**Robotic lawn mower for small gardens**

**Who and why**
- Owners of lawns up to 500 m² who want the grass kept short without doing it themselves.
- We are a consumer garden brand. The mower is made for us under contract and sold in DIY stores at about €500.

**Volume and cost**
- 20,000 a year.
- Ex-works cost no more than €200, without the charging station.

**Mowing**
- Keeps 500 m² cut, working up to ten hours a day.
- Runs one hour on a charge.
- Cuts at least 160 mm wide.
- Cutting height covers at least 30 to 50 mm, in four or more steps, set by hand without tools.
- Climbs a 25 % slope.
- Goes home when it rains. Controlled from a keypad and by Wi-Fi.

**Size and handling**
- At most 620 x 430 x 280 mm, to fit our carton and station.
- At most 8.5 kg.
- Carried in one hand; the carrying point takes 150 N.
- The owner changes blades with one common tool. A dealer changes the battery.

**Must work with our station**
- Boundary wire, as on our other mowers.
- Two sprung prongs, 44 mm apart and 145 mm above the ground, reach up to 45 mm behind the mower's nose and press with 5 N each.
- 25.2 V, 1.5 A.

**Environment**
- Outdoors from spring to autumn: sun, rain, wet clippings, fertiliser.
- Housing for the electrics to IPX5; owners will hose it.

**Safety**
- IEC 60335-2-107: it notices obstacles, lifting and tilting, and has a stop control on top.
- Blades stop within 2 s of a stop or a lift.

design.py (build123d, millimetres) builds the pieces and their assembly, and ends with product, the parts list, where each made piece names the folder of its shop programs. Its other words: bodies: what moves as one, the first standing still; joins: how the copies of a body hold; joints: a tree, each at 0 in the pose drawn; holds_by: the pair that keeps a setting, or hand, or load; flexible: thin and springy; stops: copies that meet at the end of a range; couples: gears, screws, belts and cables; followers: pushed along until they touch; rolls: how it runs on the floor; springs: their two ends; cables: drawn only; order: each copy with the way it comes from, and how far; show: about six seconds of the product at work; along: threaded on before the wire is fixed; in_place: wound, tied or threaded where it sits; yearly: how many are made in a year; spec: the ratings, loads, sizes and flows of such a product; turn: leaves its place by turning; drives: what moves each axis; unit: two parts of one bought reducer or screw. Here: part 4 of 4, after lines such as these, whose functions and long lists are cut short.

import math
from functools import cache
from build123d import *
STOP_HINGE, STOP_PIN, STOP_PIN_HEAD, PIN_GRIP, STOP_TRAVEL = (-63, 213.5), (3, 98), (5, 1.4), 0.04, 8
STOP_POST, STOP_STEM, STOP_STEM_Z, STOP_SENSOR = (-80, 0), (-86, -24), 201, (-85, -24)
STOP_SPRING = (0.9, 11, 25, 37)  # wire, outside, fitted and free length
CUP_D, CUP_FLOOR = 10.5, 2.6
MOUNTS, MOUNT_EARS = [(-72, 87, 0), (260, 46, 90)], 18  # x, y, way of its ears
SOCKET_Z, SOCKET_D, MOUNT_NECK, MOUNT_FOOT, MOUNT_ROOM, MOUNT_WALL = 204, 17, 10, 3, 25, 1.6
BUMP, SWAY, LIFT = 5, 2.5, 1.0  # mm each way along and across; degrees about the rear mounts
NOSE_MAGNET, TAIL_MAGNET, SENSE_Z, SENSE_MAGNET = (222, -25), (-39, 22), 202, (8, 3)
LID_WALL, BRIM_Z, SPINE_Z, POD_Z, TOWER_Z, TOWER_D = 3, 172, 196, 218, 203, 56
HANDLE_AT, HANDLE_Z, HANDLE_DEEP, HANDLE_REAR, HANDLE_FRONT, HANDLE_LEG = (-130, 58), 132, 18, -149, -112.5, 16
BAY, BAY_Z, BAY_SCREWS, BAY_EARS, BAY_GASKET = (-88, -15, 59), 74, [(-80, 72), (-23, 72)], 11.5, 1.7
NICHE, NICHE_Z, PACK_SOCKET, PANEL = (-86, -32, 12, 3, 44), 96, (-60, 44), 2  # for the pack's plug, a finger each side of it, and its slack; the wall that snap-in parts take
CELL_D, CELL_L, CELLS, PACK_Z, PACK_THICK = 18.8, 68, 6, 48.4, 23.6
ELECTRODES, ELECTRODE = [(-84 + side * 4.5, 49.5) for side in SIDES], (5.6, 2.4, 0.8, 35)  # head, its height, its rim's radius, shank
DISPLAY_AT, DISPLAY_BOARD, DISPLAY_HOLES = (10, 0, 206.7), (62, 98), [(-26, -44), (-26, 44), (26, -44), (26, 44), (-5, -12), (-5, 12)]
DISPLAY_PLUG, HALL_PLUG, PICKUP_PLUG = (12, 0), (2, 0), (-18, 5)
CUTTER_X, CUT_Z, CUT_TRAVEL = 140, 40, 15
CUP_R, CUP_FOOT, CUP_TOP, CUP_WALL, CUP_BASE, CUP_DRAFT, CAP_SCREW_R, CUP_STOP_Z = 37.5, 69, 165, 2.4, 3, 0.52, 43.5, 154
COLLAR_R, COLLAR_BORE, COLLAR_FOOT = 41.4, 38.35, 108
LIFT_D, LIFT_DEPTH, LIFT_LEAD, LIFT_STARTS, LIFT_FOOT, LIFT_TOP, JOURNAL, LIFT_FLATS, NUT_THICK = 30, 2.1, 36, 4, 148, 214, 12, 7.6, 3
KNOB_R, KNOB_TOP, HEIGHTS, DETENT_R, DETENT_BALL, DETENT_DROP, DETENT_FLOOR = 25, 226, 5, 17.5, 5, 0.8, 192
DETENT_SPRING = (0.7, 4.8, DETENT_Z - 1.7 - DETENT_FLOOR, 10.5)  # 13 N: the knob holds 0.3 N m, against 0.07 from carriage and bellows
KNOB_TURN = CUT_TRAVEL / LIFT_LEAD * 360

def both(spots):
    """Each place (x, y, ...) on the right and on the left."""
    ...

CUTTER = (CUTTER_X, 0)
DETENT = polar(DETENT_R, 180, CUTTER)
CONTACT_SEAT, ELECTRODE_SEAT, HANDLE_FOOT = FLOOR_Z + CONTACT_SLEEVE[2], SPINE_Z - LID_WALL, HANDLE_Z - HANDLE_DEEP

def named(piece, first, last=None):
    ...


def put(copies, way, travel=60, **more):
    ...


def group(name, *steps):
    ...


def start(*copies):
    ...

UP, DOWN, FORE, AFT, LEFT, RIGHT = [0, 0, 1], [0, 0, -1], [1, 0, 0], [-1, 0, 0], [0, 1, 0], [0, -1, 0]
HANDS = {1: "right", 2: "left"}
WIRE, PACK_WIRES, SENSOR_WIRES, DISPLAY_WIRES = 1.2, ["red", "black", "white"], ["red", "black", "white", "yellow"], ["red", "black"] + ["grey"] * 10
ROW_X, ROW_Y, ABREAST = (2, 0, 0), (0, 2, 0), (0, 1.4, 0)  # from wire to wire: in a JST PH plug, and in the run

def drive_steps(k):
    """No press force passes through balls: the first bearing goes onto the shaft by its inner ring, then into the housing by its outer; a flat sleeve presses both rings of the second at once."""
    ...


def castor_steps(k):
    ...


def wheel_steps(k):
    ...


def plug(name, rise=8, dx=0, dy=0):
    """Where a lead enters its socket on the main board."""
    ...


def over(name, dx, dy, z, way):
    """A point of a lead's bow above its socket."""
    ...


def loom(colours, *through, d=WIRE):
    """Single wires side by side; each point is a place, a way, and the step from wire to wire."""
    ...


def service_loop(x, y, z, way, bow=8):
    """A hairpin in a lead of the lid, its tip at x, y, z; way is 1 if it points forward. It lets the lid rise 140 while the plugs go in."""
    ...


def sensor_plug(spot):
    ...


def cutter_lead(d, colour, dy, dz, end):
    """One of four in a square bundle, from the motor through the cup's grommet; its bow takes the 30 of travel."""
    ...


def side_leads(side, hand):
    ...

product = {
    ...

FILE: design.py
    "drives": [
        *[{"joint": f"{hand} wheel", "by": [f"Gearmotor-{k}", f"Gearmotor rotor-{k}"], "rated": 2.5, "peak": 4.5, "speed": 210} for k, hand in HANDS.items()],
        {"joint": "disc", "by": ["Cutter motor-1", "Cutter rotor-1"], "rated": 0.15, "peak": 0.17, "speed": 16800},
    ],
    "rolls": {"along": FORE, "wheels": [[f"{hand} wheel", f"Tyre-{k}"] for k, hand in HANDS.items()] + [[f"{hand} castor wheel", *named("Castor half", 2 * k - 1, 2 * k)] for k, hand in HANDS.items()]},
    "springs": [
        # Each mount's coil spring bears on the rubber head, and that on the shell; the bellows is a seal, listed here because it folds between two bodies
        *[{"copy": f"{piece}-{k}", "from": ["chassis", [x, y, BRIM_Z]], "to": ["shell", [x, y, top]]}
          for piece, top in (("Shell mount", SOCKET_Z - CUP_FLOOR), ("Mount spring", BRIM_Z + MOUNT_ROOM)) for k, (x, y, _) in enumerate(both(MOUNTS), 1)],
        {"copy": "Bellows-1", "from": ["chassis", [*CUTTER, COLLAR_FOOT]], "to": ["carriage", [*CUTTER, CUP_FOOT]]},
        {"copy": "Stop spring-1", "from": ["chassis", [*STOP_POST, SPINE_Z]], "to": ["stop button", [*STOP_POST, SPINE_Z + STOP_SPRING[2]]]},
        {"copy": "Detent spring-1", "from": ["chassis", [*DETENT, DETENT_FLOOR]], "to": ["detent", [*DETENT, DETENT_FLOOR + DETENT_SPRING[2]]]},
    ],

    # Rails: VBAT 21.6 V, 7.5 A fuse, from the pack through its plug and the main switch; VMOT from VBAT through a MOSFET that stop channel B opens; +12V 0.1 A from VMOT for the cutter's gate drivers;
    # +VIN 0.3 A through a diode each from VBAT and from the charging contacts, so that the station wakes a mower whose pack is flat;
    # +5V 1 A from +VIN by a TPS5430, for the motors' Hall sensors, the stop comparators and the brake; +3V3 0.5 A from an AMS1117 for logic, Wi-Fi, display, pickups, Stop board and Hall boards.
    # Wheel motors (0.9 A, limited to 1.6 A by the controller): one MAX22208 each, phases and Hall sensors in one 8-core lead; the drivers brake them.
    # Two suppressor diodes hold VMOT under 35 V when the mower is pushed while it is switched off.
    # Cutter motor (3 A, limited to 3.4 A): six MOSFETs that lose 0.6 W in all, three 0.75 mm2 wires in a 10 A JST VH plug, and a 5-core lead for its Hall sensors.
    # Stop button: Stop board, two channels, each good only between 5 and 17 mT (11 at rest, 25 pressed), so a lost or reversed magnet or a broken wire stops the mower too.
    # Each channel has a latch that only the start key resets, and the controller reads both. Either puts all drivers to sleep and shorts the cutter's windings, which stops the disc within a second; B also cuts VMOT.
    # Bump and lift: three-axis sensors on Hall boards 1 (nose) and 2 (tail), to the controller; a bump in any direction tilts the field, and a lift by any part of the shell weakens it upright.
    # Carrying: the handle rises 4 before it takes the weight, and a third such sensor on the main board sees its magnet. Any lift that these sensors see, or a tilt, stops the disc; a lift by the chassis moves neither shell nor handle, so the disc may run on.
    # Wire pickups, rain electrodes and the pack's thermistor go to analogue inputs. The station's charger (25.2 V, 1.5 A) reaches the pack through the contacts, a diode, a shunt and a MOSFET
    # that is open unless the controller closes it: between 5 and 45 C, and until the current has fallen to 0.1 A.
    "cables": [
        *side_leads(-1, "right"), *side_leads(1, "left"),
        *loom(PACK_WIRES, ([BAY[1] - 9, 41, PACK_Z + 21.5], LEFT, ROW_X), ([BAY[1] - 19, 52, PACK_Z + 22], AFT, ROW_Y), ([NICHE[0] + 14, 52, PACK_Z + 22], AFT, ROW_Y), ([NICHE[0] + 3, 51, 82], UP, ROW_Y),
              ([NICHE[0] + 9, 48, 91], [1, -0.4, 0], ROW_Y), ([PACK_SOCKET[0] - 13, PACK_SOCKET[1] + 1, 81], DOWN, ROW_Y), ([PACK_SOCKET[0] - 6.5, PACK_SOCKET[1] + 1, 73], FORE, ROW_Y), ([*PACK_SOCKET, NICHE_Z - 16.8], UP, ROW_Y), d=1.8),
        *loom(PACK_WIRES, ([*PACK_SOCKET, NICHE_Z + 7.9], UP, ROW_X), ([-62, 58, 116], LEFT, ROW_X), ([-70, 94, 118], LEFT, ROW_X), ([-70, 108, 132], UP, ROW_X), (*over("battery", 2, 11, 158, RIGHT), ROW_X),
              (*plug("battery", 11), (3.96, 0, 0)), d=1.8),
        *[cutter_lead(1.9, colour, dy, dz, plug("cutter", 11, 0, pin_y)) for colour, dy, dz, pin_y in (("yellow", -1, -1, -3.96), ("green", -1, 1, 0), ("blue", 1, -1, 3.96))],
        cutter_lead(2.1, "black", 1, 1, plug("cutter halls", 7)),
        *loom(DISPLAY_WIRES, ([DISPLAY_AT[0] + DISPLAY_PLUG[0], 0, DISPLAY_AT[2] - 5], DOWN, ROW_Y), ([6, 0, 178], AFT, ABREAST), *service_loop(-68, 2, 167, -1), (*over("display", -14, 0, 155, FORE), ABREAST), (*plug("display", 7), ROW_Y)),
        *loom(SENSOR_WIRES, sensor_plug(STOP_SENSOR), ([-72, -24, 174], FORE, ABREAST), *service_loop(6, -24, 166, 1), (*over("stop", 12, 0, 154, AFT), ABREAST), (*plug("stop", 7), ROW_Y)),
        *loom(SENSOR_WIRES, sensor_plug(TAIL_MAGNET), ([-24, 30, 175], [1, 0.3, 0], ABREAST), *service_loop(34, 38, 167, 1), (*over("tail hall", 12, 0, 154, AFT), ABREAST), (*plug("tail hall", 7), ROW_Y)),
        *loom(SENSOR_WIRES, sensor_plug(NOSE_MAGNET), ([206, -52, 163], [-1, -0.7, 0], ABREAST), ([140, -68, 162], AFT, ABREAST), ([66, -48, 176], AFT, ABREAST), *service_loop(-30, -46, 168, -1),
              (*over("nose hall", -12, 6, 154, [1, -0.6, 0]), ABREAST), (*plug("nose hall", 7), ROW_X)),
        *loom(["white"] * 2, ([ELECTRODES[0][0] + 4.5, ELECTRODES[0][1] - 11.5, ELECTRODE_SEAT - 1.7], RIGHT, (-9, 0, 0)), ([-76, 28, 182], [1, 0, -1], ROW_Y), ([-54, 48, 174], [1, 0.3, 0], ROW_Y), *service_loop(10, 52, 165, 1),
              (*over("rain", 12, 0, 154, AFT), ROW_Y), (*plug("rain", 7), ROW_Y), d=1.3),
    ],
    "order": [
        start("Tub-1"), put("Battery socket-1", UP, 20), put("Switch gasket-1", DOWN, 10), put("Main switch-1", DOWN, 25),
        group("handle", start("Handle-1"), put("Handle magnet-1", UP, 15)), put("@handle", DOWN, 30), put(named("Handle washer", 1, 2), DOWN, 10), put(named("Handle screw", 1, 2), DOWN, 20),
        *drive_steps(1), *drive_steps(2),
        put(named("Contact ring", 1, 4), DOWN, 20), put(named("Charging contact", 1, 2), DOWN, 45), put(named("Contact screw", 1, 4), DOWN, 20), put(named("Contact sleeve", 1, 4), UP, 30),
        put(named("Contact terminal", 1, 2), UP, 30), put(named("Contact nut", 1, 4), UP, 30),
        *castor_steps(1), *castor_steps(2),
        put(named("Pickup board", 1, 2), UP, 30), put(named("Pickup screw", 1, 4), UP, 30), put(named("Loom clip", 1, 2), UP, 30), put(named("Clip screw", 1, 2), UP, 30),
        group("cutter", start("Motor cup-1"), put(["Cutter seal-1", *named("Motor ring", 1, 4)], UP, 110), put(["Cutter motor-1", "Cutter rotor-1"], UP, 130), put(named("Motor screw", 1, 4), DOWN, 30), put("Cutter hub-1", DOWN, 25),
              put("End washer-1", DOWN, 10), put("End screw-1", DOWN, 15), put("Set screw-1", FORE, 40),
              put("Grommet-1", UP, 20), put("Cup cap-1", UP, 20), put(named("Cap screw", 1, 4), UP, 20), put("Lift screw-1", UP, 25, lead=LIFT_LEAD, at=[*CUTTER, CUP_TOP])),
        put("@cutter", UP, 110), put("Guide drum-1", UP, 90), put(named("Drum screw", 1, 4), UP, 65),
        put("Main board-1", UP, 30), put(named("Main board screw", 1, 6), UP, 30),
        group("display", start("Display board-1"), put("LCD-1", UP, 10)),
        group("lid", start("Chassis lid-1"), put("Display window-1", UP, 10), put(["Keypad film-1", "Vent membrane-1"], UP, 10), put("@display", DOWN, 70), put(named("Display screw", 1, 6), DOWN, 70),
              put(named("Rain electrode", 1, 2), UP, 40), put(named("Electrode terminal", 1, 2), DOWN, 50), put(named("Electrode nut", 1, 2), DOWN, 50), put(["Stop board-1", *named("Hall board", 1, 2)], DOWN, 45), put(named("Hall screw", 1, 6), DOWN, 45)),
        put("Rim seal-1", UP, 70), put("@lid", UP, 70), put(named("Rim screw", 1, 12), UP, 30),
        put("Knob ring-1", UP, 20), put("Detent spring-1", UP, 20), put("Detent ball-1", UP, 20), put("Height knob-1", UP, 20), put("Knob screw-1", UP, 25),
        group("stop", start("Stop button-1"), put("Stop magnet-1", DOWN, 10)),
        put("Stop spring-1", UP, 25), put("@stop", UP, 35), put("Stop pin-1", RIGHT, 110), put("Stop washer-1", UP, 35), put("Stop screw-1", UP, 35),
        put(named("Mount spring", 1, 4), UP, 20), put(named("Shell mount", 1, 4), UP, 35), put(named("Mount washer", 1, 8), UP, 45), put(named("Mount screw", 1, 8), UP, 45),
        put("Bellows-1", DOWN, 80), {"put": ["Bellows tie-1"], "in_place": "tied"}, put("Blade guard-1", DOWN, 35), put(named("Guard screw", 1, 4), DOWN, 35),
        group("disc", start("Cutting disc-1"), put(named("Blade nut", 1, 4), UP, 15), put(named("Blade", 1, 4), DOWN, 10), put(named("Blade screw", 1, 4), DOWN, 15)),
        put("@disc", DOWN, 25), put(named("Disc screw", 1, 3), DOWN, 25),
        *wheel_steps(1), *wheel_steps(2),
        put("Battery plug-1", DOWN, 55), group("battery", start("Battery-1"), put("Battery pad-1", UP, 10), put("Battery pad-2", DOWN, 10)), put("@battery", DOWN, 35),
        group("battery cover", start("Battery cover-1"), put("Battery gasket-1", UP, 10)), put("@battery cover", DOWN, 15), put(named("Battery screw", 1, 6), DOWN, 20),
        group("keypad lid", start("Keypad lid-1"), put("Catch magnet-3", DOWN, 15)),
        group("hatch", start("Hatch-1"), put("Catch magnet-4", DOWN, 15)),
        group("deck", start("Deck-1"), put(named("Catch magnet", 1, 2), UP, 25), put("Bump magnet-2", UP, 35), {"put": named("Bump buffer", 1, 2), "path": [[-12, 0, 0], [0, 0, 30]]},
              put("@keypad lid", UP, 35), put("@hatch", UP, 30)),
        group("shell", start("Top shell-1"), put(["Right insert-1", "Left insert-1"], [1, 0, 1], 20), put("Bump magnet-1", UP, 35), put("@deck", UP, 40), put(named("Deck screw", 1, 8), DOWN, 30),
              put("Lower body-1", DOWN, 40), put(named("Skirt screw", 1, 8), DOWN, 30)),
        put("@shell", UP, 200), put(named("Shell keeper", 1, 4), DOWN, 160), put(named("Keeper screw", 1, 4), DOWN, 160),
    ],
    "show": [
        {"move": {"hatch": 80, "keypad lid": 80}, "seconds": 1},
        {"move": {"height knob": KNOB_TURN}, "seconds": 1},
        {"move": {"hatch": 0, "keypad lid": 0}, "seconds": 0.8},
        {"move": {"roll": 500, "disc": 2880}, "seconds": 2.2, "steady": True},
        {"move": {"shell.slide": -BUMP, "disc": 3240}, "seconds": 0.3},
        {"move": {"shell.slide": 0, "roll": 350, "disc": 4320, "right castor": 180, "left castor": 180}, "seconds": 1},
        {"move": {"stop button": STOP_TRAVEL}, "seconds": 0.4},
    ],
    "spec": {"size": [553, 383, 248], "grams": 7500, "volts": 21.6, "watts": 55, "run_hours": 1, "ip": 55,  # the chassis is rated IPX5
             "work": [{"drive": "height knob", "by": "hand", "out": "cutting height", "travel": 2 * CUT_TRAVEL, "newtons": 10}],
             "loads": [{"on": "Handle-1", "newtons": 150, "way": AFT, "at": [HANDLE_REAR + 7, 0, HANDLE_Z - 9]}, {"joint": "left wheel", "newton_metres": 4.5}]},
}
